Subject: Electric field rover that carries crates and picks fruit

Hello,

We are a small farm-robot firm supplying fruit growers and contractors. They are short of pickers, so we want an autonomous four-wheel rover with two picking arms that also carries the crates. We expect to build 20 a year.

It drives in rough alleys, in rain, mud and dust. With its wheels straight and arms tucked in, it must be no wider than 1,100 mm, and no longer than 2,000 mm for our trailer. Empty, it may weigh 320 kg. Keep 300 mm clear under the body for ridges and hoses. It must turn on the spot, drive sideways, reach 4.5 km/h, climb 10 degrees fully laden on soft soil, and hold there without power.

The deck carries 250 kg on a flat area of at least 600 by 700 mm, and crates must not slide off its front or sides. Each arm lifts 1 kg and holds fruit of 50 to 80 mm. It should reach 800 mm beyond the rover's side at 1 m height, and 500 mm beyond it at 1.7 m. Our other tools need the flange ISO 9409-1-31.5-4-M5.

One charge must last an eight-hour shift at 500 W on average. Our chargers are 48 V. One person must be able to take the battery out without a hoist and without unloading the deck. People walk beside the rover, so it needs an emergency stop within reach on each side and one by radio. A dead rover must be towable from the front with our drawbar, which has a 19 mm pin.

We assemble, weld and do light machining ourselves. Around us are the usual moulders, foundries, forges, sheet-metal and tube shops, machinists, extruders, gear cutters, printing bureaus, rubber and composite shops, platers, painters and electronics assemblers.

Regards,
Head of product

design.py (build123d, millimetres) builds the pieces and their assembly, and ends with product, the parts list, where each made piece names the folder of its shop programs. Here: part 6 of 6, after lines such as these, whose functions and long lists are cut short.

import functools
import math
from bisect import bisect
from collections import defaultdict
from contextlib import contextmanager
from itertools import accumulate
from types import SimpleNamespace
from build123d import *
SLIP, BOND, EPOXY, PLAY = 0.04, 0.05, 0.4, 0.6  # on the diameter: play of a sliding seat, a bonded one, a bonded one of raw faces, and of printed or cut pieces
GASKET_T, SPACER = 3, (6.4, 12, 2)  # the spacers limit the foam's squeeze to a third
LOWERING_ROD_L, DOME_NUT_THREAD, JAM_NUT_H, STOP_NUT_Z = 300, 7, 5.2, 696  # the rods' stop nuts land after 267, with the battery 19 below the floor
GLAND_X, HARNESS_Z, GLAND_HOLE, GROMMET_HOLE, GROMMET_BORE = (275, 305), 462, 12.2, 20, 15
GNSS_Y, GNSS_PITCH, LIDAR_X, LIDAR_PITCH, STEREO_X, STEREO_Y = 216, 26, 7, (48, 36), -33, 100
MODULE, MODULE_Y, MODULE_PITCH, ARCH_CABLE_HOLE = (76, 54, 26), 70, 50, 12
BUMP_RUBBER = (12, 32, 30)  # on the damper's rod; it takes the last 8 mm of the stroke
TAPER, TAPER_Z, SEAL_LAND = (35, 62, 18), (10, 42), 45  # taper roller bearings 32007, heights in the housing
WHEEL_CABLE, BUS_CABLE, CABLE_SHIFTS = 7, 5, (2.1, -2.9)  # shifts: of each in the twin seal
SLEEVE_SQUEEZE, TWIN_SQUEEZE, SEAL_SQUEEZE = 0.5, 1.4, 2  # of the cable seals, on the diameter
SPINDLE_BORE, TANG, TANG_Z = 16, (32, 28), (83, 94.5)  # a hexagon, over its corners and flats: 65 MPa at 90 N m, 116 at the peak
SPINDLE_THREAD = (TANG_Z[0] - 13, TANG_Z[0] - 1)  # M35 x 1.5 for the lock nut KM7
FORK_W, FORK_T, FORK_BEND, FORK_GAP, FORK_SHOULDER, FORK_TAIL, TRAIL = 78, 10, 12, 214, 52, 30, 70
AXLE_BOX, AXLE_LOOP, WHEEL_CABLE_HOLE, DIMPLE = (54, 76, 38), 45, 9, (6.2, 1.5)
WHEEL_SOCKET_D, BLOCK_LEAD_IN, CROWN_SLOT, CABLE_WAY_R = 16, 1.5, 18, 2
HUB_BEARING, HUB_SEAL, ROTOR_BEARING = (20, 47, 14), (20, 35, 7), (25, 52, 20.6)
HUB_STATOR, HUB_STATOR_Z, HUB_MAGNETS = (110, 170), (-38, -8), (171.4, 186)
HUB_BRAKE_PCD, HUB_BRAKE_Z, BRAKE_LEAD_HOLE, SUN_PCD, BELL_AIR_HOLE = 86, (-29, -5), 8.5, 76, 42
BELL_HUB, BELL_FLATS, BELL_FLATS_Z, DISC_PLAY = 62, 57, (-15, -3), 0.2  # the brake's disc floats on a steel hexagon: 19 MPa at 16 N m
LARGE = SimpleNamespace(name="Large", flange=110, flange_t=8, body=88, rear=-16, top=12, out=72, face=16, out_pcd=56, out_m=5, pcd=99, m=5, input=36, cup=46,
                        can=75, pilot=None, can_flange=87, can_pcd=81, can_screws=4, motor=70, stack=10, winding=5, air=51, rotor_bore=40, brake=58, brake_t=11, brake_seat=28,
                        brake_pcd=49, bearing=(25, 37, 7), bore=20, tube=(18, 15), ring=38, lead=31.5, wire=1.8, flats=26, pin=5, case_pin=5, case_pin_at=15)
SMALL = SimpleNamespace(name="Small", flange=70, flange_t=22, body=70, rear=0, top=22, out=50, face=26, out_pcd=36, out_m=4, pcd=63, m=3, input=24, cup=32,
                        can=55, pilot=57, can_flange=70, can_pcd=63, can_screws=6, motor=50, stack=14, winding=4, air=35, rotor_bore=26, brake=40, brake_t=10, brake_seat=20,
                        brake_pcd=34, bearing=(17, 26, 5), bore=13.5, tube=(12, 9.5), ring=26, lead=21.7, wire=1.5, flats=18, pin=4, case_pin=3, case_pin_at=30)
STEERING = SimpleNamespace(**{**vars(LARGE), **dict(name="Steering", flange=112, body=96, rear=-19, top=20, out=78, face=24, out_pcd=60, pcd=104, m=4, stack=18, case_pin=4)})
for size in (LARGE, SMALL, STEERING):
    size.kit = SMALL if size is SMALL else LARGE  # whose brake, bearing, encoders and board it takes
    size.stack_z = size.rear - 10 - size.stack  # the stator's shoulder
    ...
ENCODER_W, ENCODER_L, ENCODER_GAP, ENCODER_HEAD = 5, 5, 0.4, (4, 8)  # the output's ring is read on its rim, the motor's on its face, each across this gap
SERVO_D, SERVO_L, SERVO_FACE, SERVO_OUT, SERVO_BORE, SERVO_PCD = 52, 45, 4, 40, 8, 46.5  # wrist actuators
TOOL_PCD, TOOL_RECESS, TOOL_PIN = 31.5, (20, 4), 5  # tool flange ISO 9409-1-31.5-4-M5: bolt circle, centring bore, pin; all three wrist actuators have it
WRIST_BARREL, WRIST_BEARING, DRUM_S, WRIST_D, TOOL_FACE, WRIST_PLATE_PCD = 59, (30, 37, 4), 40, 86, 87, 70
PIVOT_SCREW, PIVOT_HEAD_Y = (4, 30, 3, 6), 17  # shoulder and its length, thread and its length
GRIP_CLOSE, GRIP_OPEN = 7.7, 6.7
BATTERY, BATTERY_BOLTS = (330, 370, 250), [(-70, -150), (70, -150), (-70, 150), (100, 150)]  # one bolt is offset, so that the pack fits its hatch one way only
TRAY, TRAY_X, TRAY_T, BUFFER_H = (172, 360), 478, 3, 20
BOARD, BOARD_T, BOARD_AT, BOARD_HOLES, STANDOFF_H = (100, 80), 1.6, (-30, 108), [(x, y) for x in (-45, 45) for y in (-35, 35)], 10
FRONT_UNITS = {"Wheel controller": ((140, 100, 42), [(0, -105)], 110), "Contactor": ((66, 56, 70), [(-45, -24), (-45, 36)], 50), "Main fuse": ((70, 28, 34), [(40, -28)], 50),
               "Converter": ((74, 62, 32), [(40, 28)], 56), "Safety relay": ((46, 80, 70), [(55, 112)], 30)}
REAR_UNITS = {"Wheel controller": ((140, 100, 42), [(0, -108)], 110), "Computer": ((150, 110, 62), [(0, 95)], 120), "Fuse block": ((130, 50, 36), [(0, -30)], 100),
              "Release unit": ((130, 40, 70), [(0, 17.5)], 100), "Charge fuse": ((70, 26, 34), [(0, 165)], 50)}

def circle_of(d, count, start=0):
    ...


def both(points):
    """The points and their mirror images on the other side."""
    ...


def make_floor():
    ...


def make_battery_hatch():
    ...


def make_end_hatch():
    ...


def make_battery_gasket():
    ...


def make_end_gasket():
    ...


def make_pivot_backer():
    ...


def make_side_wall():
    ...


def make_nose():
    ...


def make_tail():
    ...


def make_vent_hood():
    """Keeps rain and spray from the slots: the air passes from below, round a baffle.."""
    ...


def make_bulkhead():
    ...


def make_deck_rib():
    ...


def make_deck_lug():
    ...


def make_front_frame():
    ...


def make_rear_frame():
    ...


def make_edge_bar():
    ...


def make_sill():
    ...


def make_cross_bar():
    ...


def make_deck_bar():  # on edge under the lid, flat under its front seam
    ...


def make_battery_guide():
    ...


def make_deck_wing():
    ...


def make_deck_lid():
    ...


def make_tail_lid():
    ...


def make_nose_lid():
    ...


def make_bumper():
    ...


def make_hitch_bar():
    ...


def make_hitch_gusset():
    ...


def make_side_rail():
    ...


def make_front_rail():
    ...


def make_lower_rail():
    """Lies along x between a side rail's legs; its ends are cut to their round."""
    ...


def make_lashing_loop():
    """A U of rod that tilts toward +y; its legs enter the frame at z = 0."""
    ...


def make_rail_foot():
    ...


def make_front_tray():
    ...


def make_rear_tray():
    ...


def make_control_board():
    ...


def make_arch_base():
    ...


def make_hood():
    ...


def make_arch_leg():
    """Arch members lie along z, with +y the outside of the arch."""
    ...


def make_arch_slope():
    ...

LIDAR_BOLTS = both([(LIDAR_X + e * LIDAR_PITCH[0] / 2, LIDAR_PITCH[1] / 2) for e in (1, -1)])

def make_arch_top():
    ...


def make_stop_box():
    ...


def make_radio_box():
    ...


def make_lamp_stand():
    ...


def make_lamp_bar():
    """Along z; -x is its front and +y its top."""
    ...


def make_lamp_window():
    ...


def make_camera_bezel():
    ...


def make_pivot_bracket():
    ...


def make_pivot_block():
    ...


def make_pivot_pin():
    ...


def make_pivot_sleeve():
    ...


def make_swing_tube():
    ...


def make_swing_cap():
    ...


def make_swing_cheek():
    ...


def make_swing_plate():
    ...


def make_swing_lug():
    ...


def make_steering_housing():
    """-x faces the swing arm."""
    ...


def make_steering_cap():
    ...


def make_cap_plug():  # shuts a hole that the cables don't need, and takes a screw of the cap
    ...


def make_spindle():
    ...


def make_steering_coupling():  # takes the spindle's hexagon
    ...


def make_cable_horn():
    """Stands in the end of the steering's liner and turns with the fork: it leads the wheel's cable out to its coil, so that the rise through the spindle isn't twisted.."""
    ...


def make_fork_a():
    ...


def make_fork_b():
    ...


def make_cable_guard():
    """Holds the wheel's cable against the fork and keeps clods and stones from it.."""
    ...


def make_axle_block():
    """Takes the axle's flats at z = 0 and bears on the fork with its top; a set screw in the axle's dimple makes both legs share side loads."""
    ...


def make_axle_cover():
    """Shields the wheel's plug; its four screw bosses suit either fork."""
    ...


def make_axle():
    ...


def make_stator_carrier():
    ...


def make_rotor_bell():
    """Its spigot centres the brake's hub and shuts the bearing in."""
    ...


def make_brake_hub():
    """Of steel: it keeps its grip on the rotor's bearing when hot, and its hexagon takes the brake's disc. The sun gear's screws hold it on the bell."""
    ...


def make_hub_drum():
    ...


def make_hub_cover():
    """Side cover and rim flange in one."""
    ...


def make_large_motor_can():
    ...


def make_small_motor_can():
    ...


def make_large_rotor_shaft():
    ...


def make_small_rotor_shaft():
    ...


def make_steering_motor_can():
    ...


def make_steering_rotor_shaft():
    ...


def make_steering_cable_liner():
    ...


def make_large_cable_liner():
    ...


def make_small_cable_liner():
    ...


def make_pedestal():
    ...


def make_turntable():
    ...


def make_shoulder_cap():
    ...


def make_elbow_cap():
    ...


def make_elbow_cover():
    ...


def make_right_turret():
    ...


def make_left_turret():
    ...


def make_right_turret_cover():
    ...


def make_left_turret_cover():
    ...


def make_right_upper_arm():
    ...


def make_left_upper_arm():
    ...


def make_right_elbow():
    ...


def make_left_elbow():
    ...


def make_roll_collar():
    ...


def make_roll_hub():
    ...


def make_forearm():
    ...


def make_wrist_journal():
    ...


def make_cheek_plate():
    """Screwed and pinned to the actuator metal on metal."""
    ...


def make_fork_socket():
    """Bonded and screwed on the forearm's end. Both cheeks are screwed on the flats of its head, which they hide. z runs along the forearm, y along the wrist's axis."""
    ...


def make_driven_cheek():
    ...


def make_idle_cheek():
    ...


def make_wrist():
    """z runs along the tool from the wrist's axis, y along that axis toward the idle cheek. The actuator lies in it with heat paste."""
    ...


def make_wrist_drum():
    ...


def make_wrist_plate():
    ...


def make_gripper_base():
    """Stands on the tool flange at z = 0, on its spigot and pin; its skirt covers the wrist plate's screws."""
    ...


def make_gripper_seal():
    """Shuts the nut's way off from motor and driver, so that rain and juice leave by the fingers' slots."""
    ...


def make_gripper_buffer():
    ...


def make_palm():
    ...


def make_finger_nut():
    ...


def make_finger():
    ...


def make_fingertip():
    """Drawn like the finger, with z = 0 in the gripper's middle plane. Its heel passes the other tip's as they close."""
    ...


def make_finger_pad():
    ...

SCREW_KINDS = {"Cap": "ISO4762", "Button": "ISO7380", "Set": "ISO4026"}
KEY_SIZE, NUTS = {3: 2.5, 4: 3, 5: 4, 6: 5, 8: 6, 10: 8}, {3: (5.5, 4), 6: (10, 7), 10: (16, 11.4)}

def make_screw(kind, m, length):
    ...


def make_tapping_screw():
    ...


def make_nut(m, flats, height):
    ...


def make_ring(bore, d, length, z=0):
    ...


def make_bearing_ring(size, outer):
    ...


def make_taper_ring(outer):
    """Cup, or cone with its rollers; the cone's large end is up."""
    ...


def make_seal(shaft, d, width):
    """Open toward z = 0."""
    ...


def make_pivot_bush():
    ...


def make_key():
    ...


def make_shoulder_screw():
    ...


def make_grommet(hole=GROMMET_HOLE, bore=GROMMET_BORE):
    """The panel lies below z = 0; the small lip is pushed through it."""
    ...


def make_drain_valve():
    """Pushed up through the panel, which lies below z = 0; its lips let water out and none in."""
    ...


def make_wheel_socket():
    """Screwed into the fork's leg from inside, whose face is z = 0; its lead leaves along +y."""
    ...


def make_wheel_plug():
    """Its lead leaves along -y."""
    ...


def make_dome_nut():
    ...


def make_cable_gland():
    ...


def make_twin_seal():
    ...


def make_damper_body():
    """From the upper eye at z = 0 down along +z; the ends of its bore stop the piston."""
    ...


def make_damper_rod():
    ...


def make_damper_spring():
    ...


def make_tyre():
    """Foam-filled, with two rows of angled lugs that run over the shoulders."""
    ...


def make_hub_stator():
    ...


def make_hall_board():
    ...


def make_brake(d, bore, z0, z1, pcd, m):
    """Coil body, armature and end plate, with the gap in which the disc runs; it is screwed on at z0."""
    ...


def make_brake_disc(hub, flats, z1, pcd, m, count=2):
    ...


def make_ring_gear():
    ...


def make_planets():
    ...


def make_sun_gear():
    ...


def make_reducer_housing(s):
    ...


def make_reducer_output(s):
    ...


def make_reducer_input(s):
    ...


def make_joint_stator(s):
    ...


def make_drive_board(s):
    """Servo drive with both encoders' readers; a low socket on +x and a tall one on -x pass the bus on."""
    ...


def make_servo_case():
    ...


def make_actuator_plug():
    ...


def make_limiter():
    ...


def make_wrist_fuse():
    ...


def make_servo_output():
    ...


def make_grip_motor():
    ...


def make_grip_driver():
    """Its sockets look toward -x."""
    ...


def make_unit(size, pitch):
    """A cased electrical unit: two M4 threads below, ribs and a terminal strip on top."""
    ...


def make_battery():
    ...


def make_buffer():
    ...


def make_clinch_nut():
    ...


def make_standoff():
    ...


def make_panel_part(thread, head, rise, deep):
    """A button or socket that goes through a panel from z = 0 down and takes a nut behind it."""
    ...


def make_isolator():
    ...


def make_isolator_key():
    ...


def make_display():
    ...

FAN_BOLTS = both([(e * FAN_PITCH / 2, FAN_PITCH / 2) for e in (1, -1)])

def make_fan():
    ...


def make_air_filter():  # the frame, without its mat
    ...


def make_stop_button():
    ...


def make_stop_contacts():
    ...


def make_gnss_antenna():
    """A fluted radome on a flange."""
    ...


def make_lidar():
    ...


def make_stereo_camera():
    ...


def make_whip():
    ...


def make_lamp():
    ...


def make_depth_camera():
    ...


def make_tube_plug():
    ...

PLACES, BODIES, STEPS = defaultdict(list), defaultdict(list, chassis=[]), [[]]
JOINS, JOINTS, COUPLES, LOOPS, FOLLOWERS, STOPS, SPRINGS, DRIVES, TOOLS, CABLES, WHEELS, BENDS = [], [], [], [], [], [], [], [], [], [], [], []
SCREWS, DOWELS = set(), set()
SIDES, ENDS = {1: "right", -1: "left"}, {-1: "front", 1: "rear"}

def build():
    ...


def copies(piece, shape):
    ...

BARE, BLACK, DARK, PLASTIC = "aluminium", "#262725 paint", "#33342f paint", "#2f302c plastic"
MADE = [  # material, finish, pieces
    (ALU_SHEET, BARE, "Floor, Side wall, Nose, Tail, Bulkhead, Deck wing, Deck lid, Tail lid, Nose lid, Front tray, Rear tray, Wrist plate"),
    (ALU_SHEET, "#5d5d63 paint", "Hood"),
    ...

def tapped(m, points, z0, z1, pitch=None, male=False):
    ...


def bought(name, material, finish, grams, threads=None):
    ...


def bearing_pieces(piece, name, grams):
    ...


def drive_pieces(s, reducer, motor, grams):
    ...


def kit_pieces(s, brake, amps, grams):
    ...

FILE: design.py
def pieces():
    centre = [(0, 0)]
    damper, gears = "coil-over damper 252 between eyes, stroke 45, spring 80 N/mm of free length 177, with bump rubber", "planetary reducer with stepped planets, 9.5 to 1, 150 N m, carrier splined 25 x 1, 23 teeth"
    hub_motor, hub_brake = "frameless outer-rotor motor 186 x 30, 48 V 750 W, 10 N m, Hall sensors", "spring-applied holding brake 16 N m, 24 V 16 W, steel disc with bonded linings for a 57 hexagon hub"
    actuator = "sealed hollow-shaft servo actuator 52, 48 V 40 W, strain wave 100 to 1, 6 N m, with brake, release input, two encoders and CAN driver"
    stepper = "sealed pancake stepper motor 36 x 20, 1 A, 0.09 N m, for chopper drive to 48 V, with multi-turn absolute encoder and lead screw M6"
    units = {"Wheel controller": ("two-channel brushless motor controller 48 V, 2 x 40 A, CAN; its phases are open when it is off", 650), "Contactor": ("DC contactor 48 V 150 A with precharge and mirror contact, 24 V coil", 420),
             "Main fuse": ("fuse holder with 100 A fuse, 80 V DC", 140), "Converter": ("DC converter 48 V to 24 V 240 W, fused", 330), "Safety relay": ("two-channel safety relay 24 V with monitored reset, feedback loop and radio stop receiver for an outside antenna", 280),
             "Computer": ("fanless perception computer 24 V 40 W with inertial unit and CAN", 1300), "Fuse block": ("electronic fuse block 58 V 150 A, 8 ways that reset over CAN, with minus bar and CAN hub", 320),
             "Charge fuse": ("fuse holder with 30 A fuse, 80 V DC", 60), "Release unit": ("brake release unit with four changeover relays, each output fused, and its own 24 V 2.5 Ah battery, charger, protection and fuse", 700)}
    planned = {"Spindle": {"threads": tapped(TAPER[0], centre, *SPINDLE_THREAD, 1.5, True)}}
    module = tapped(4, [(e * MODULE_PITCH / 2, 0) for e in ENDS], 0, 8)
    return {
        **{name: {"folder": name.lower().replace(" ", "_"), "material": material, "finish": finish, **planned.get(name, {})} for material, finish, names in MADE for name in names.split(", ")},
        **{f"{kind} screw M{m}x{length}": {"bought": f"{SCREW_KINDS[kind]} M{m}x{length}", "finish": "blackened steel" if kind == "Cap" else "stainless steel"} for kind, m, length in sorted(SCREWS)},
        **{f"Lock nut M{m}": {"bought": f"ISO10511 M{m}"} for m in NUTS},
        "Thin nut M6": {"bought": "ISO4035 M6"}, "Tapping screw": {"bought": "TAPPING 2.9x9.5"}, "Insert M4": {"bought": "INSERT M4x8"}, "Clinch nut M6": {"bought": "CLINCH M6"},
        **{f"Dowel pin {d}x{length}": {"bought": f"ISO2338 {d}x{length}"} for d, length in sorted({*DOWELS, (3, 18)})},
        "Lowering rod": {"bought": f"ROD M6x{LOWERING_ROD_L}"}, "Dome nut M6": {"bought": "DIN1587 M6"}, "Nut M6": {"bought": "ISO4032 M6"},
        "Limiter": bought("flanged compression limiter for M4, 7 x 10", "steel", "zinc steel", 2),
        "Actuator plug": bought("keyed angled latching plug, 5 poles, 60 V 5 A", "PA6-GF30", "black plastic", 0.7),
        "Wrist fuse": bought("in-line fuse holder with keyed plugs and a 4 A slow fuse, 125 V DC; four cores pass through", "PA6", "black plastic", 8),
        "Panel nut M16": bought("panel nut M16 x 1", "brass", "nickel", 3, tapped(WHEEL_SOCKET_D, centre, 0, 3, 1)),
        "Wheel socket": bought("keyed angled panel socket M16, 3 x 30 A and 7 signal poles, IP67", "brass", "nickel", 35, tapped(WHEEL_SOCKET_D, centre, FORK_T + 12, 0, 1, True)),
        "Wheel plug": bought("keyed angled plug M16, 3 x 30 A and 7 signal poles, IP67, with its coupling nut", "PA6-GF30", "black plastic", 25, tapped(WHEEL_SOCKET_D, centre, FORK_T + 5, FORK_T + 12, 1)),
        "Spindle seal": bought("slit sealing insert for a 16 mm bore, cable 7", "rubber EPDM", "black rubber", 2),
        "Deck seal": bought("slit sealing grommet for a 20 hole in 3 mm, cable 5", "rubber EPDM", "black rubber", 3),
        "Drain valve": bought("push-in duckbill drain for a 12 hole in 3 mm", "rubber EPDM", "black rubber", 1),
        "Tow switch": bought("sealed key switch 22 mm, two poles, 24 V", "PA6-GF30", "black plastic", 45, tapped(22, centre, 0, -26, 1.5, True)),
        "Hatch spacer": bought("spacer washer 6.4 x 12 x 2", "stainless steel", "stainless steel", 1.3),
        "Shoulder screw": bought("socket shoulder screw 4 x 30, M3", "alloy steel", "blackened steel", 4, tapped(3, centre, -PIVOT_SCREW[1], -PIVOT_SCREW[1] - PIVOT_SCREW[3], male=True)),
        "Key": bought("parallel key, low form, 8 x 5 x 14", "steel C45", "bright steel", 4),
        "Panel nut M12": bought("panel nut M12 x 1", "brass", "nickel", 2, tapped(12, centre, 0, 3, 1)),
        "Panel nut M22": bought("panel nut M22 x 1.5", "brass", "nickel", 6, tapped(22, centre, 0, 4, 1.5)),
        "Standoff": bought("hexagon standoff M3 x 10", "brass", "brass", 2, tapped(3, centre, 0, STANDOFF_H)),
        "Buffer": bought("rubber buffer 20 x 20 with an M6 thread in each end", "rubber on steel", "black rubber", 17, tapped(6, centre, 0, 6) + tapped(6, centre, BUFFER_H, BUFFER_H - 6)),
        "Grommet": bought("push-in rubber grommet for a 20 hole in 3 mm, bore 15", "rubber EPDM", "black rubber", 2),
        "Cable gland": bought("nylon cable gland M12 x 1.5 for cables of 3.5 to 7, IP68, with its seals and dome nut", "PA6", "black plastic", 4, tapped(12, centre, 0, -8, 1.5, True)),
        "Gland nut": bought("gland locknut M12 x 1.5", "PA6", "black plastic", 1, tapped(12, centre, 0, 5, 1.5)),
        "Cable sleeve": bought("rubber cable sleeve 7 x 9.5 x 10", "rubber EPDM", "black rubber", 0.4),
        "Twin seal": bought("slit sealing insert for a 16 mm bore, cables 7 and 5", "rubber EPDM", "black rubber", 2),
        "Tube plug": bought("square tube plug 80 x 80 x 3", "LDPE", PLASTIC, 30),
        "Pivot bush": bought("flanged composite bush 35 x 39 x 26, flange 47", "steel with bronze and PTFE", "bronze", 55),
        "Damper body": bought(damper, "aluminium", "#3a2422 paint", 420), "Damper rod": bought(damper, "steel", "blackened steel", 330), "Damper spring": bought(damper, "spring steel", "chrome", 740),
        "Bump rubber": bought(damper, "rubber NR", "black rubber", 20),
        **bearing_pieces("Steering bearing", "taper roller bearing 32007, 35 x 62 x 18", 220),
        "Steering seal": bought("radial lip seal 45 x 62 x 8", "rubber NBR", "black rubber", 12),
        "Spindle nut": bought("self-locking shaft nut M35 x 1.5, 52 x 8", "steel", "bright steel", 55, tapped(35, centre, 0, 8, 1.5)),
        "Tyre": bought("foam-filled lug tyre 400 x 124 for a 10 inch split rim, 200 kg", "rubber NR", "#2b2c29 rubber", 4600),
        **bearing_pieces("Hub bearing", "ball bearing 6204 C4, 20 x 47 x 14", 106), **bearing_pieces("Bell bearing", "double-row ball bearing 3205, 25 x 52 x 20.6", 180),
        "Hub seal": bought("radial lip seal 20 x 35 x 7", "rubber NBR", "black rubber", 5),
        "Hub stator": bought(hub_motor, "laminated steel and copper", "copper", 2500), "Hall board": bought(hub_motor, "FR4", "green", 12),
        "Magnet ring": bought(hub_motor, "steel with neodymium magnets", "nickel", 950),
        "Hub brake": bought(hub_brake, "steel", "zinc steel", 600, tapped(4, circle_of(HUB_BRAKE_PCD, 3, 90), HUB_BRAKE_Z[0], HUB_BRAKE_Z[0] + 8)),
        "Hub brake disc": bought(hub_brake, "steel with friction linings", "brown", 22),
        "Ring gear": bought(gears, "steel in aluminium", "grey steel", 1300), "Planets": bought(gears, "steel and nylon", "bright steel", 900),
        "Sun gear": bought(gears, "alloy steel", "bright steel", 330, tapped(4, circle_of(SUN_PCD, 3), 7, 14)),
        **drive_pieces(LARGE, "strain wave reducer, sealed flat hollow unit 25 with crossed roller bearing, 100 to 1, 60 N m at 1000 rpm", "frameless torque motor 70 x 10, bore 40, 0.75 N m, 48 V", (780, 330, 70, 190, 75)),
        **drive_pieces(SMALL, "strain wave reducer, sealed flat cup unit 20, 70 across, bored through, with crossed roller bearing, 100 to 1, 28 N m", "frameless torque motor 50 x 14, bore 26, 0.42 N m, 48 V", (380, 170, 40, 120, 45)),
        **drive_pieces(STEERING, "strain wave reducer, sealed flat cup unit 32, 112 across, bored through, with crossed roller bearing, 100 to 1, 96 N m", "frameless torque motor 70 x 18, bore 40, 1.25 N m, 48 V",
                       (1535, 458, 86, 260, 100)),
        **kit_pieces(LARGE, "spring-applied brake 1.2 N m, 24 V 6 W, bore 28 with two flats", 20, 150), **kit_pieces(SMALL, "spring-applied brake 0.5 N m, 24 V 4 W, bore 20 with two flats", 12, 65),
        "Wrist actuator case": bought(actuator, "aluminium", "blackened steel", 340, tapped(3, circle_of(SERVO_PCD, 4), 0, -7) + tapped(3, circle_of(SERVO_PCD, 4, 45), -SERVO_L, 7 - SERVO_L)),
        "Wrist actuator output": bought(actuator, "steel", "bright steel", 80, tapped(5, circle_of(TOOL_PCD, 4, 45), SERVO_FACE, -4)),
        **bearing_pieces("Wrist bearing", "sealed thin ball bearing 6706-2RS, 30 x 37 x 4", 8),
        "Gripper motor": bought(stepper, "steel", "blackened steel", 85), "Gripper lead screw": bought(stepper, "stainless steel", "bright steel", 9, tapped(6, centre, 0, 29.7, male=True)),
        "Gripper driver": bought("potted closed-loop stepper driver 48 V 1 A, 32 x 24, with encoder input and CAN", "FR4", "black plastic", 10),
        "Battery": bought("lithium iron phosphate battery 48 V 100 Ah, 150 A, with protection board, thermistors, charge counter on CAN and keyed touch-proof sockets", "steel case", "#27405c paint", 45000, tapped(8, BATTERY_BOLTS, 0, 16)),
        **{unit: bought(units[unit][0], "aluminium case", "#55585c paint", units[unit][1], tapped(4, [(e * pitch / 2, 0) for e in ENDS], 0, 8)) for unit, (_, _, pitch) in {**FRONT_UNITS, **REAR_UNITS}.items()},
        "Isolator": bought("battery isolator switch 60 V 200 A", "PA6-GF30", "black plastic", 190, tapped(22, centre, 0, 16, 1.5, True)),
        "Isolator key": bought("key for the battery isolator", "PA6", "#9c1428 plastic", 20),
        "Display": bought("panel battery gauge for the pack's data socket (supply and CAN), 46 x 24 cut-out", "ABS", "black plastic", 20),
        "Push button": bought("sealed push button 12 mm, 24 V", "brass", "black plastic", 10, tapped(12, centre, 0, -22, 1, True)),
        "Charging socket": bought("sealed charging socket 58 V 25 A", "PA6-GF30", "black plastic", 40, tapped(22, centre, 0, -26, 1.5, True)),
        "Fan": bought("sealed fan 80 x 25, 24 V 3 W", "PBT-GF30", "black plastic", 90, tapped(4, FAN_BOLTS, 0, 25)),
        "Air filter": bought("fan filter 80 x 80 x 10", "PA6", "black plastic", 25, tapped(4, FAN_BOLTS, 0, 10)),
        "Stop button": bought("emergency stop head 22 mm, twist release", "PA6", "#a8283a plastic", 30, tapped(22, centre, 0, -12, 1.5, True)),
        "Stop contacts": bought("contact block for an emergency stop, 2 NC, 24 V", "PA6", "black plastic", 35, tapped(22, centre, 0, -10, 1.5)),
        "Satellite antenna": bought("helical RTK antenna 46 x 44, flange 60", "ASA", PLASTIC, 40, tapped(3, [(e * GNSS_PITCH / 2, 0) for e in ENDS], 0, 7)),
        "Satellite receiver": bought("dual-antenna RTK receiver 24 V 3 W", "aluminium case", "#55585c paint", 120, module),
        "Router": bought("LTE and WLAN router 24 V 5 W", "aluminium case", "#55585c paint", 130, module),
        "Whip antenna": bought("right-angle whip antenna with bulkhead stud", "brass", "#8b8c88 plastic", 10, tapped(6, centre, 0, -9, male=True)),
        "Lidar": bought("dome lidar 360 degrees, 24 V 7 W", "aluminium", PLASTIC, 265, tapped(3, [(x - LIDAR_X, y) for x, y in LIDAR_BOLTS], 0, 7)),
        "Stereo camera": bought("stereo camera bar 290, 24 V 4 W", "aluminium", BLACK, 320, tapped(4, both([(0, STEREO_Y)]), 0, -8)),
        "Depth camera": bought("depth camera 90 x 25 x 25, USB 2 W", "aluminium", BLACK, 75, tapped(3, [(e * 22.5, 0) for e in ENDS], -24, -19)),
        "Lamp": bought("LED work lamp 24 V 15 W, flange mount", "aluminium", DARK, 420),
    }


def both_arms(**moves):
    return {f"{side} {name}": value for side in SIDES.values() for name, value in moves.items()}


def steer(angle):
    return {f"{end} {side} steering": angle for end in ENDS.values() for side in SIDES.values()}

if __name__ == "__main__":
    build()
    assembly = Compound(children=[
        *copies("Floor", make_floor()),  # Floor
        *copies("Side wall", make_side_wall()),  # Side wall
        *copies("Nose", make_nose()),  # Nose
        *copies("Tail", make_tail()),  # Tail
        *copies("Bulkhead", make_bulkhead()),  # Bulkhead
        *copies("Deck rib", make_deck_rib()),  # Deck rib
        *copies("Deck wing", make_deck_wing()),  # Deck wing
        *copies("Deck lid", make_deck_lid()),  # Deck lid
        *copies("Tail lid", make_tail_lid()),  # Tail lid
        *copies("Nose lid", make_nose_lid()),  # Nose lid
        *copies("Front tray", make_front_tray()),  # Front tray
        *copies("Rear tray", make_rear_tray()),  # Rear tray
        *copies("Lashing loop", make_lashing_loop()),  # Lashing loop
        *copies("Wrist plate", make_wrist_plate()),  # Wrist plate
        *copies("Hood", make_hood()),  # Hood
        *copies("Elbow cover", make_elbow_cover()),  # Elbow cover
        *copies("Front frame", make_front_frame()),  # Front frame
        *copies("Rear frame", make_rear_frame()),  # Rear frame
        *copies("Edge bar", make_edge_bar()),  # Edge bar
        *copies("Sill", make_sill()),  # Sill
        *copies("Cross bar", make_cross_bar()),  # Cross bar
        *copies("Deck lug", make_deck_lug()),  # Deck lug
        *copies("Battery guide", make_battery_guide()),  # Battery guide
        *copies("Bumper", make_bumper()),  # Bumper
        *copies("Rail foot", make_rail_foot()),  # Rail foot
        *copies("Stator carrier", make_stator_carrier()),  # Stator carrier
        *copies("Rotor bell", make_rotor_bell()),  # Rotor bell
        *copies("Large motor can", make_large_motor_can()),  # Large motor can
        *copies("Small motor can", make_small_motor_can()),  # Small motor can
        *copies("Large rotor shaft", make_large_rotor_shaft()),  # Large rotor shaft
        *copies("Small rotor shaft", make_small_rotor_shaft()),  # Small rotor shaft
        *copies("Large cable liner", make_large_cable_liner()),  # Large cable liner
        *copies("Small cable liner", make_small_cable_liner()),  # Small cable liner
        *copies("Arch base", make_arch_base()),  # Arch base
        *copies("Arch leg", make_arch_leg()),  # Arch leg
        *copies("Arch slope", make_arch_slope()),  # Arch slope
        *copies("Arch top", make_arch_top()),  # Arch top
        *copies("Lamp stand", make_lamp_stand()),  # Lamp stand
        *copies("Lamp bar", make_lamp_bar()),  # Lamp bar
        *copies("Pivot block", make_pivot_block()),  # Pivot block
        *copies("Hub drum", make_hub_drum()),  # Hub drum
        *copies("Hub cover", make_hub_cover()),  # Hub cover
        *copies("Steering housing", make_steering_housing()),  # Steering housing
        *copies("Turntable", make_turntable()),  # Turntable
        *copies("Right turret", make_right_turret()),  # Right turret
        *copies("Left turret", make_left_turret()),  # Left turret
        *copies("Right elbow", make_right_elbow()),  # Right elbow
        *copies("Left elbow", make_left_elbow()),  # Left elbow
        *copies("Shoulder cap", make_shoulder_cap()),  # Shoulder cap
        *copies("Elbow cap", make_elbow_cap()),  # Elbow cap
        *copies("Roll collar", make_roll_collar()),  # Roll collar
        *copies("Roll hub", make_roll_hub()),  # Roll hub
        *copies("Forearm", make_forearm()),  # Forearm
        *copies("Finger", make_finger()),  # Finger
        *copies("Pedestal", make_pedestal()),  # Pedestal
        *copies("Right upper arm", make_right_upper_arm()),  # Right upper arm
        *copies("Left upper arm", make_left_upper_arm()),  # Left upper arm
        *copies("Swing tube", make_swing_tube()),  # Swing tube
        *copies("Swing cheek", make_swing_cheek()),  # Swing cheek
        *copies("Swing plate", make_swing_plate()),  # Swing plate
        *copies("Swing lug", make_swing_lug()),  # Swing lug
        *copies("Pivot sleeve", make_pivot_sleeve()),  # Pivot sleeve
        *copies("Side rail", make_side_rail()),  # Side rail
        *copies("Front rail", make_front_rail()),  # Front rail
        *copies("Lower rail", make_lower_rail()),  # Lower rail
        *copies("Pivot bracket", make_pivot_bracket()),  # Pivot bracket
        *copies("Fork A", make_fork_a()),  # Fork A
        *copies("Fork B", make_fork_b()),  # Fork B
        *copies("Pivot pin", make_pivot_pin()),  # Pivot pin
        *copies("Spindle", make_spindle()),  # Spindle
        *copies("Axle", make_axle()),  # Axle
        *copies("Axle block", make_axle_block()),  # Axle block
        *copies("Steering coupling", make_steering_coupling()),  # Steering coupling
        *copies("Finger nut", make_finger_nut()),  # Finger nut
        *copies("Steering cap", make_steering_cap()),  # Steering cap
        *copies("Stop box", make_stop_box()),  # Stop box
        *copies("Radio box", make_radio_box()),  # Radio box
        *copies("Camera bezel", make_camera_bezel()),  # Camera bezel
        *copies("Right turret cover", make_right_turret_cover()),  # Right turret cover
        *copies("Left turret cover", make_left_turret_cover()),  # Left turret cover
        *copies("Driven cheek", make_driven_cheek()),  # Driven cheek
        *copies("Idle cheek", make_idle_cheek()),  # Idle cheek
        *copies("Wrist", make_wrist()),  # Wrist
        *copies("Gripper base", make_gripper_base()),  # Gripper base
        *copies("Palm", make_palm()),  # Palm
        *copies("Fingertip", make_fingertip()),  # Fingertip
        *copies("Axle cover", make_axle_cover()),  # Axle cover
        *copies("Lamp window", make_lamp_window()),  # Lamp window
        *copies("Finger pad", make_finger_pad()),  # Finger pad
        *copies("Control board", make_control_board()),  # Control board
        *copies("Battery hatch", make_battery_hatch()),  # Battery hatch
        *copies("End hatch", make_end_hatch()),  # End hatch
        *copies("Hitch gusset", make_hitch_gusset()),  # Hitch gusset
        *copies("Pivot backer", make_pivot_backer()),  # Pivot backer
        *copies("Hitch bar", make_hitch_bar()),  # Hitch bar
        *copies("Deck bar", make_deck_bar()),  # Deck bar
        *copies("Cap plug", make_cap_plug()),  # Cap plug
        *copies("Battery gasket", make_battery_gasket()),  # Battery gasket
        *copies("End gasket", make_end_gasket()),  # End gasket
        *copies("Vent hood", make_vent_hood()),  # Vent hood
        *copies("Swing cap", make_swing_cap()),  # Swing cap
        *copies("Cable guard", make_cable_guard()),  # Cable guard
        *copies("Steering motor can", make_steering_motor_can()),  # Steering motor can
        *copies("Steering rotor shaft", make_steering_rotor_shaft()),  # Steering rotor shaft
        *copies("Steering cable liner", make_steering_cable_liner()),  # Steering cable liner
        *copies("Cheek plate", make_cheek_plate()),  # Cheek plate
        *copies("Wrist journal", make_wrist_journal()),  # Wrist journal
        *copies("Wrist drum", make_wrist_drum()),  # Wrist drum
        *copies("Gripper seal", make_gripper_seal()),  # Gripper seal
        *copies("Gripper buffer", make_gripper_buffer()),  # Gripper buffer
        *copies("Brake hub", make_brake_hub()),  # Brake hub
        *copies("Cable horn", make_cable_horn()),  # Cable horn
        *copies("Fork socket", make_fork_socket()),  # Fork socket
        *copies("Button screw M3x6", make_screw("Button", 3, 6)),  # Button screw M3x6
        *copies("Button screw M3x8", make_screw("Button", 3, 8)),  # Button screw M3x8
        *copies("Button screw M4x8", make_screw("Button", 4, 8)),  # Button screw M4x8
        *copies("Button screw M4x10", make_screw("Button", 4, 10)),  # Button screw M4x10
        *copies("Button screw M4x12", make_screw("Button", 4, 12)),  # Button screw M4x12
        *copies("Button screw M4x20", make_screw("Button", 4, 20)),  # Button screw M4x20
        *copies("Button screw M5x10", make_screw("Button", 5, 10)),  # Button screw M5x10
        *copies("Button screw M5x12", make_screw("Button", 5, 12)),  # Button screw M5x12
        *copies("Button screw M5x16", make_screw("Button", 5, 16)),  # Button screw M5x16
        *copies("Button screw M5x20", make_screw("Button", 5, 20)),  # Button screw M5x20
        *copies("Button screw M5x25", make_screw("Button", 5, 25)),  # Button screw M5x25
        *copies("Button screw M6x8", make_screw("Button", 6, 8)),  # Button screw M6x8
        *copies("Button screw M6x12", make_screw("Button", 6, 12)),  # Button screw M6x12
        *copies("Button screw M6x16", make_screw("Button", 6, 16)),  # Button screw M6x16
        *copies("Button screw M6x40", make_screw("Button", 6, 40)),  # Button screw M6x40
        *copies("Button screw M8x16", make_screw("Button", 8, 16)),  # Button screw M8x16
        *copies("Button screw M10x20", make_screw("Button", 10, 20)),  # Button screw M10x20
        *copies("Button screw M10x45", make_screw("Button", 10, 45)),  # Button screw M10x45
        *copies("Button screw M10x50", make_screw("Button", 10, 50)),  # Button screw M10x50
        *copies("Cap screw M3x8", make_screw("Cap", 3, 8)),  # Cap screw M3x8
        *copies("Cap screw M3x10", make_screw("Cap", 3, 10)),  # Cap screw M3x10
        *copies("Cap screw M3x12", make_screw("Cap", 3, 12)),  # Cap screw M3x12
        *copies("Cap screw M3x16", make_screw("Cap", 3, 16)),  # Cap screw M3x16
        *copies("Cap screw M3x18", make_screw("Cap", 3, 18)),  # Cap screw M3x18
        *copies("Cap screw M3x30", make_screw("Cap", 3, 30)),  # Cap screw M3x30
        *copies("Cap screw M3x35", make_screw("Cap", 3, 35)),  # Cap screw M3x35
        *copies("Cap screw M4x12", make_screw("Cap", 4, 12)),  # Cap screw M4x12
        *copies("Cap screw M4x16", make_screw("Cap", 4, 16)),  # Cap screw M4x16
        *copies("Cap screw M4x20", make_screw("Cap", 4, 20)),  # Cap screw M4x20
        *copies("Cap screw M4x22", make_screw("Cap", 4, 22)),  # Cap screw M4x22
        *copies("Cap screw M4x40", make_screw("Cap", 4, 40)),  # Cap screw M4x40
        *copies("Cap screw M5x16", make_screw("Cap", 5, 16)),  # Cap screw M5x16
        *copies("Cap screw M5x30", make_screw("Cap", 5, 30)),  # Cap screw M5x30
        *copies("Cap screw M6x20", make_screw("Cap", 6, 20)),  # Cap screw M6x20
        *copies("Cap screw M6x35", make_screw("Cap", 6, 35)),  # Cap screw M6x35
        *copies("Cap screw M8x20", make_screw("Cap", 8, 20)),  # Cap screw M8x20
        *copies("Cap screw M8x35", make_screw("Cap", 8, 35)),  # Cap screw M8x35
        *copies("Cap screw M10x25", make_screw("Cap", 10, 25)),  # Cap screw M10x25
        *copies("Cap screw M10x30", make_screw("Cap", 10, 30)),  # Cap screw M10x30
        *copies("Cap screw M10x40", make_screw("Cap", 10, 40)),  # Cap screw M10x40
        *copies("Set screw M3x4", make_screw("Set", 3, 4)),  # Set screw M3x4
        *copies("Set screw M3x5", make_screw("Set", 3, 5)),  # Set screw M3x5
        *copies("Set screw M6x8", make_screw("Set", 6, 8)),  # Set screw M6x8
        *copies("Dowel pin 3x8", make_ring(0, 3, 8)),  # Dowel pin 3x8
        *copies("Dowel pin 3x12", make_ring(0, 3, 12)),  # Dowel pin 3x12
        *copies("Dowel pin 3x18", make_ring(0, 3, 18)),  # Dowel pin 3x18
        *copies("Dowel pin 4x10", make_ring(0, 4, 10)),  # Dowel pin 4x10
        *copies("Dowel pin 5x10", make_ring(0, 5, 10)),  # Dowel pin 5x10
        *copies("Dowel pin 5x16", make_ring(0, 5, 16)),  # Dowel pin 5x16
        *copies("Dowel pin 6x16", make_ring(0, 6, 16)),  # Dowel pin 6x16
        *copies("Dowel pin 6x24", make_ring(0, 6, 24)),  # Dowel pin 6x24
        *copies("Dowel pin 8x20", make_ring(0, 8, 20)),  # Dowel pin 8x20
        *copies("Dowel pin 8x24", make_ring(0, 8, 24)),  # Dowel pin 8x24
        *copies("Dowel pin 10x30", make_ring(0, 10, 30)),  # Dowel pin 10x30
        *copies("Lock nut M3", make_nut(3, *NUTS[3])),  # Lock nut M3
        *copies("Lock nut M6", make_nut(6, *NUTS[6])),  # Lock nut M6
        *copies("Lock nut M10", make_nut(10, *NUTS[10])),  # Lock nut M10
        *copies("Thin nut M6", make_nut(6, 10, 3)),  # Thin nut M6
        *copies("Tapping screw", make_tapping_screw()),  # Tapping screw
        *copies("Insert M4", make_ring(4, 5, 8, -8)),  # Insert M4
        *copies("Clinch nut M6", make_clinch_nut()),  # Clinch nut M6
        *copies("Hatch spacer", make_ring(*SPACER)),  # Hatch spacer
        *copies("Shoulder screw", make_shoulder_screw()),  # Shoulder screw
        *copies("Key", make_key()),  # Key
        *copies("Panel nut M12", make_nut(12, 15, 3)),  # Panel nut M12
        *copies("Panel nut M22", make_nut(22, 27, 4)),  # Panel nut M22
        *copies("Standoff", make_standoff()),  # Standoff
        *copies("Buffer", make_buffer()),  # Buffer
        *copies("Grommet", make_grommet()),  # Grommet
        *copies("Cable gland", make_cable_gland()),  # Cable gland
        *copies("Gland nut", make_nut(12, 18, 5)),  # Gland nut
        *copies("Cable sleeve", make_ring(WHEEL_CABLE, WHEEL_CABLE_HOLE + SLEEVE_SQUEEZE, FORK_T)),  # Cable sleeve
        *copies("Twin seal", make_twin_seal()),  # Twin seal
        *copies("Tube plug", make_tube_plug()),  # Tube plug
        *copies("Pivot bush", make_pivot_bush()),  # Pivot bush
        *copies("Damper body", make_damper_body()),  # Damper body
        *copies("Damper rod", make_damper_rod()),  # Damper rod
        *copies("Damper spring", make_damper_spring()),  # Damper spring
        *copies("Steering bearing inner ring", make_taper_ring(False)),  # Steering bearing inner ring
        *copies("Steering bearing outer ring", make_taper_ring(True)),  # Steering bearing outer ring
        *copies("Steering seal", make_seal(SEAL_LAND, TAPER[1], 8)),  # Steering seal
        *copies("Spindle nut", make_ring(TAPER[0], 52, 8)),  # Spindle nut
        *copies("Tyre", make_tyre()),  # Tyre
        *copies("Hub bearing inner ring", make_bearing_ring(HUB_BEARING, False)),  # Hub bearing inner ring
        *copies("Hub bearing outer ring", make_bearing_ring(HUB_BEARING, True)),  # Hub bearing outer ring
        *copies("Bell bearing inner ring", make_bearing_ring(ROTOR_BEARING, False)),  # Bell bearing inner ring
        *copies("Bell bearing outer ring", make_bearing_ring(ROTOR_BEARING, True)),  # Bell bearing outer ring
        *copies("Hub seal", make_seal(*HUB_SEAL)),  # Hub seal
        *copies("Hub stator", make_hub_stator()),  # Hub stator
        *copies("Hall board", make_hall_board()),  # Hall board
        *copies("Magnet ring", make_ring(*HUB_MAGNETS, 32)),  # Magnet ring
        *copies("Hub brake", make_brake(96, BELL_HUB, *HUB_BRAKE_Z, HUB_BRAKE_PCD, 4)),  # Hub brake
        *copies("Hub brake disc", make_brake_disc(BELL_HUB, BELL_FLATS, HUB_BRAKE_Z[1], HUB_BRAKE_PCD, 4, 6)),  # Hub brake disc
        *copies("Ring gear", make_ring_gear()),  # Ring gear
        *copies("Planets", make_planets()),  # Planets
        *copies("Sun gear", make_sun_gear()),  # Sun gear
        *copies("Large reducer housing", make_reducer_housing(LARGE)),  # Large reducer housing
        *copies("Large reducer output", make_reducer_output(LARGE)),  # Large reducer output
        *copies("Large reducer input", make_reducer_input(LARGE)),  # Large reducer input
        *copies("Large stator", make_joint_stator(LARGE)),  # Large stator
        *copies("Large rotor", make_ring(LARGE.rotor_bore, LARGE.air - 1.2, LARGE.stack + 4, LARGE.stack_z - 2)),  # Large rotor
        *copies("Large brake", make_brake(LARGE.brake, LARGE.brake_seat, LARGE.wall_z, LARGE.wall_z + LARGE.brake_t, LARGE.brake_pcd, 3)),  # Large brake
        *copies("Large brake disc", make_brake_disc(LARGE.brake_seat, LARGE.flats, LARGE.wall_z + LARGE.brake_t, LARGE.brake_pcd, 3)),  # Large brake disc
        *copies("Large motor encoder ring", make_ring(LARGE.bearing[0] + BOND, LARGE.ring, 3)),  # Large motor encoder ring
        *copies("Large output encoder ring", make_ring(LARGE.tube[0] + BOND, LARGE.tube[0] + ENCODER_W, ENCODER_L)),  # Large output encoder ring
        *copies("Large drive board", make_drive_board(LARGE)),  # Large drive board
        *copies("Large rotor bearing inner ring", make_bearing_ring(LARGE.bearing, False)),  # Large rotor bearing inner ring
        *copies("Large rotor bearing outer ring", make_bearing_ring(LARGE.bearing, True)),  # Large rotor bearing outer ring
        *copies("Small reducer housing", make_reducer_housing(SMALL)),  # Small reducer housing
        *copies("Small reducer output", make_reducer_output(SMALL)),  # Small reducer output
        *copies("Small reducer input", make_reducer_input(SMALL)),  # Small reducer input
        *copies("Small stator", make_joint_stator(SMALL)),  # Small stator
        *copies("Small rotor", make_ring(SMALL.rotor_bore, SMALL.air - 1.2, SMALL.stack + 4, SMALL.stack_z - 2)),  # Small rotor
        *copies("Small brake", make_brake(SMALL.brake, SMALL.brake_seat, SMALL.wall_z, SMALL.wall_z + SMALL.brake_t, SMALL.brake_pcd, 3)),  # Small brake
        *copies("Small brake disc", make_brake_disc(SMALL.brake_seat, SMALL.flats, SMALL.wall_z + SMALL.brake_t, SMALL.brake_pcd, 3)),  # Small brake disc
        *copies("Small motor encoder ring", make_ring(SMALL.bearing[0] + BOND, SMALL.ring, 3)),  # Small motor encoder ring
        *copies("Small output encoder ring", make_ring(SMALL.tube[0] + BOND, SMALL.tube[0] + ENCODER_W, ENCODER_L)),  # Small output encoder ring
        *copies("Small drive board", make_drive_board(SMALL)),  # Small drive board
        *copies("Small rotor bearing inner ring", make_bearing_ring(SMALL.bearing, False)),  # Small rotor bearing inner ring
        *copies("Small rotor bearing outer ring", make_bearing_ring(SMALL.bearing, True)),  # Small rotor bearing outer ring
        *copies("Wrist actuator case", make_servo_case()),  # Wrist actuator case
        *copies("Wrist actuator output", make_servo_output()),  # Wrist actuator output
        *copies("Wrist bearing inner ring", make_bearing_ring(WRIST_BEARING, False)),  # Wrist bearing inner ring
        *copies("Wrist bearing outer ring", make_bearing_ring(WRIST_BEARING, True)),  # Wrist bearing outer ring
        *copies("Gripper motor", make_grip_motor()),  # Gripper motor
        *copies("Gripper lead screw", make_ring(0, 6, 44.6, -14.9)),  # Gripper lead screw
        *copies("Gripper driver", make_grip_driver()),  # Gripper driver
        *copies("Battery", make_battery()),  # Battery
        *copies("Wheel controller", make_unit(*FRONT_UNITS["Wheel controller"][::2])),  # Wheel controller
        *copies("Contactor", make_unit(*FRONT_UNITS["Contactor"][::2])),  # Contactor
        *copies("Main fuse", make_unit(*FRONT_UNITS["Main fuse"][::2])),  # Main fuse
        *copies("Converter", make_unit(*FRONT_UNITS["Converter"][::2])),  # Converter
        *copies("Safety relay", make_unit(*FRONT_UNITS["Safety relay"][::2])),  # Safety relay
        *copies("Computer", make_unit(*REAR_UNITS["Computer"][::2])),  # Computer
        *copies("Fuse block", make_unit(*REAR_UNITS["Fuse block"][::2])),  # Fuse block
        *copies("Charge fuse", make_unit(*REAR_UNITS["Charge fuse"][::2])),  # Charge fuse
        *copies("Isolator", make_isolator()),  # Isolator
        *copies("Isolator key", make_isolator_key()),  # Isolator key
        *copies("Display", make_display()),  # Display
        *copies("Push button", make_panel_part(12, 16, 4, 22)),  # Push button
        *copies("Charging socket", make_panel_part(22, 32, 12, 26)),  # Charging socket
        *copies("Fan", make_fan()),  # Fan
        *copies("Air filter", make_air_filter()),  # Air filter
        *copies("Stop button", make_stop_button()),  # Stop button
        *copies("Stop contacts", make_stop_contacts()),  # Stop contacts
        *copies("Satellite antenna", make_gnss_antenna()),  # Satellite antenna
        *copies("Satellite receiver", make_unit(MODULE, MODULE_PITCH)),  # Satellite receiver
        *copies("Router", make_unit(MODULE, MODULE_PITCH)),  # Router
        *copies("Whip antenna", make_whip()),  # Whip antenna
        *copies("Lidar", make_lidar()),  # Lidar
        *copies("Stereo camera", make_stereo_camera()),  # Stereo camera
        *copies("Depth camera", make_depth_camera()),  # Depth camera
        *copies("Lamp", make_lamp()),  # Lamp
        *copies("Steering reducer housing", make_reducer_housing(STEERING)),  # Steering reducer housing
        *copies("Steering reducer output", make_reducer_output(STEERING)),  # Steering reducer output
        *copies("Steering reducer input", make_reducer_input(STEERING)),  # Steering reducer input
        *copies("Steering stator", make_joint_stator(STEERING)),  # Steering stator
        *copies("Steering rotor", make_ring(STEERING.rotor_bore, STEERING.air - 1.2, STEERING.stack + 4, STEERING.stack_z - 2)),  # Steering rotor
        *copies("Bump rubber", make_ring(*BUMP_RUBBER)),  # Bump rubber
        *copies("Lowering rod", make_ring(0, 6, LOWERING_ROD_L, -LOWERING_ROD_L)),  # Lowering rod
        *copies("Dome nut M6", make_dome_nut()),  # Dome nut M6
        *copies("Panel nut M16", make_nut(WHEEL_SOCKET_D, 19, 3)),  # Panel nut M16
        *copies("Wheel socket", make_wheel_socket()),  # Wheel socket
        *copies("Wheel plug", make_wheel_plug()),  # Wheel plug
        *copies("Spindle seal", make_ring(WHEEL_CABLE, SPINDLE_BORE + TWIN_SQUEEZE, 10)),  # Spindle seal
        *copies("Deck seal", make_grommet(GROMMET_HOLE + SEAL_SQUEEZE, BUS_CABLE)),  # Deck seal
        *copies("Drain valve", make_drain_valve()),  # Drain valve
        *copies("Tow switch", make_panel_part(22, 30, 14, 26)),  # Tow switch
        *copies("Release unit", make_unit(*REAR_UNITS["Release unit"][::2])),  # Release unit
        *copies("Nut M6", make_nut(6, 10, JAM_NUT_H)),  # Nut M6
        *copies("Limiter", make_limiter()),  # Limiter
        *copies("Actuator plug", make_actuator_plug()),  # Actuator plug
        *copies("Wrist fuse", make_wrist_fuse()),  # Wrist fuse
    ])

    product = {
        "name": "Four-wheel-steer farm rover with two picking arms",
        "yearly": 20,
        "pieces": pieces(),
        "bodies": dict(BODIES),
        "joins": JOINS,
        "joints": JOINTS,
        "stops": STOPS,
        "loops": LOOPS,
        "couples": COUPLES,
        "followers": FOLLOWERS,
        "springs": SPRINGS,
        "bends": BENDS,
        "drives": DRIVES,
        "tools": TOOLS,
        "rolls": {"along": [-1, 0, 0], "wheels": WHEELS},
        # 48 V, 100 A: battery, main fuse, isolator, two contactors in series, fuse block, in 16 mm2; the charging socket has a 30 A fuse of its own. The pack's data socket feeds the gauge and
        #   tells the bus its charge. From the fuse block, each in one cable with the CAN pair and the brakes' release core:
        #   two wheel controllers (50 A each), four steering boards (10 A each) and both arms (10 A each), whose bus runs from board to board through the joints.
        #   Each wheel controller feeds two hub motors (25 A peak): 3 x 1.5 mm2, five Hall leads and the brake's pair share one cable, which winds round the steering's motor and runs down the spindle to the plug on the fork.
        #   Each joint's board drives its motor and brake and reads both encoder rings. An arm's 48 V pair is 0.75 mm2 up to the 4 A slow fuse in its elbow, and 0.34 mm2 from there to the
        #   three wrist actuators and the gripper's driver (2.8 A rated); CAN pair and release core are 0.14 mm2. The gripper's driver has a lead for each winding and one for the motor's encoder.
        # 24 V, 10 A: converter, ahead of the contactors. It feeds computer (40 W), safety relay, control board and the release unit's charger; the computer feeds lidar, cameras, receiver and router.
        #   The control board switches front brakes, rear brakes, lamps (1.3 A each) and fan, and reads the start button and the safety relay's signal contact.
        # Stop: both buttons and the radio stop, whose antenna is one of the whips, open the safety relay on two channels. Each channel drops one contactor, and the brakes' supply opens, so all
        #   drives stop and all brakes close. The relay closes again only by the reset button on the nose, and only if the mirror contacts show both contactors open.
        # Release, 24 V from the release unit's own battery, on four outputs (3 A for the wheels, 2 A each for the others): the tow switch opens the stop loop and the wheels' brakes alone (64 W,
        #   55 minutes). The steering stays braked (120 N m against 60 from a side force), straight or on the arc to which the wheels were set by hand while the middle button on the tail was held.
        #   The wheel controllers leave their phases open when off, so the hub motors roll free up to their rated 5 km/h.
        #   Each outer button frees one arm while it is held; unpowered joint drives short their windings, so that a freed arm sinks slowly.
        "cables": CABLES,
        "order": STEPS[0],
        "carries": [{"on": ["Deck lid-1", "Deck wing-1", "Deck wing-2"], "newtons": 2450}],
        "spec": {"grams": 288000,
                 "volts": 48, "watts": 500, "run_hours": 8},
        "show": [
            {"move": {"roll": 500}, "seconds": 1.2},
            {"move": {**steer(90), **both_arms(J2=30, J3=15, J4=90, grip=GRIP_OPEN)}, "seconds": 1.6},
            {"move": both_arms(J5=25, J6=90, grip=-GRIP_CLOSE / 3), "seconds": 0.8},
            {"move": {**steer(0), "right J1": 80, "left J1": -80, **both_arms(J2=10, J3=55, J5=-30, J6=0)}, "seconds": 1.6},
            {"move": both_arms(grip=GRIP_OPEN), "seconds": 0.7},
            {"move": both_arms(J1=0, J2=0, J3=0, J4=0, J5=0, grip=0), "seconds": 1.2},
        ],
    }
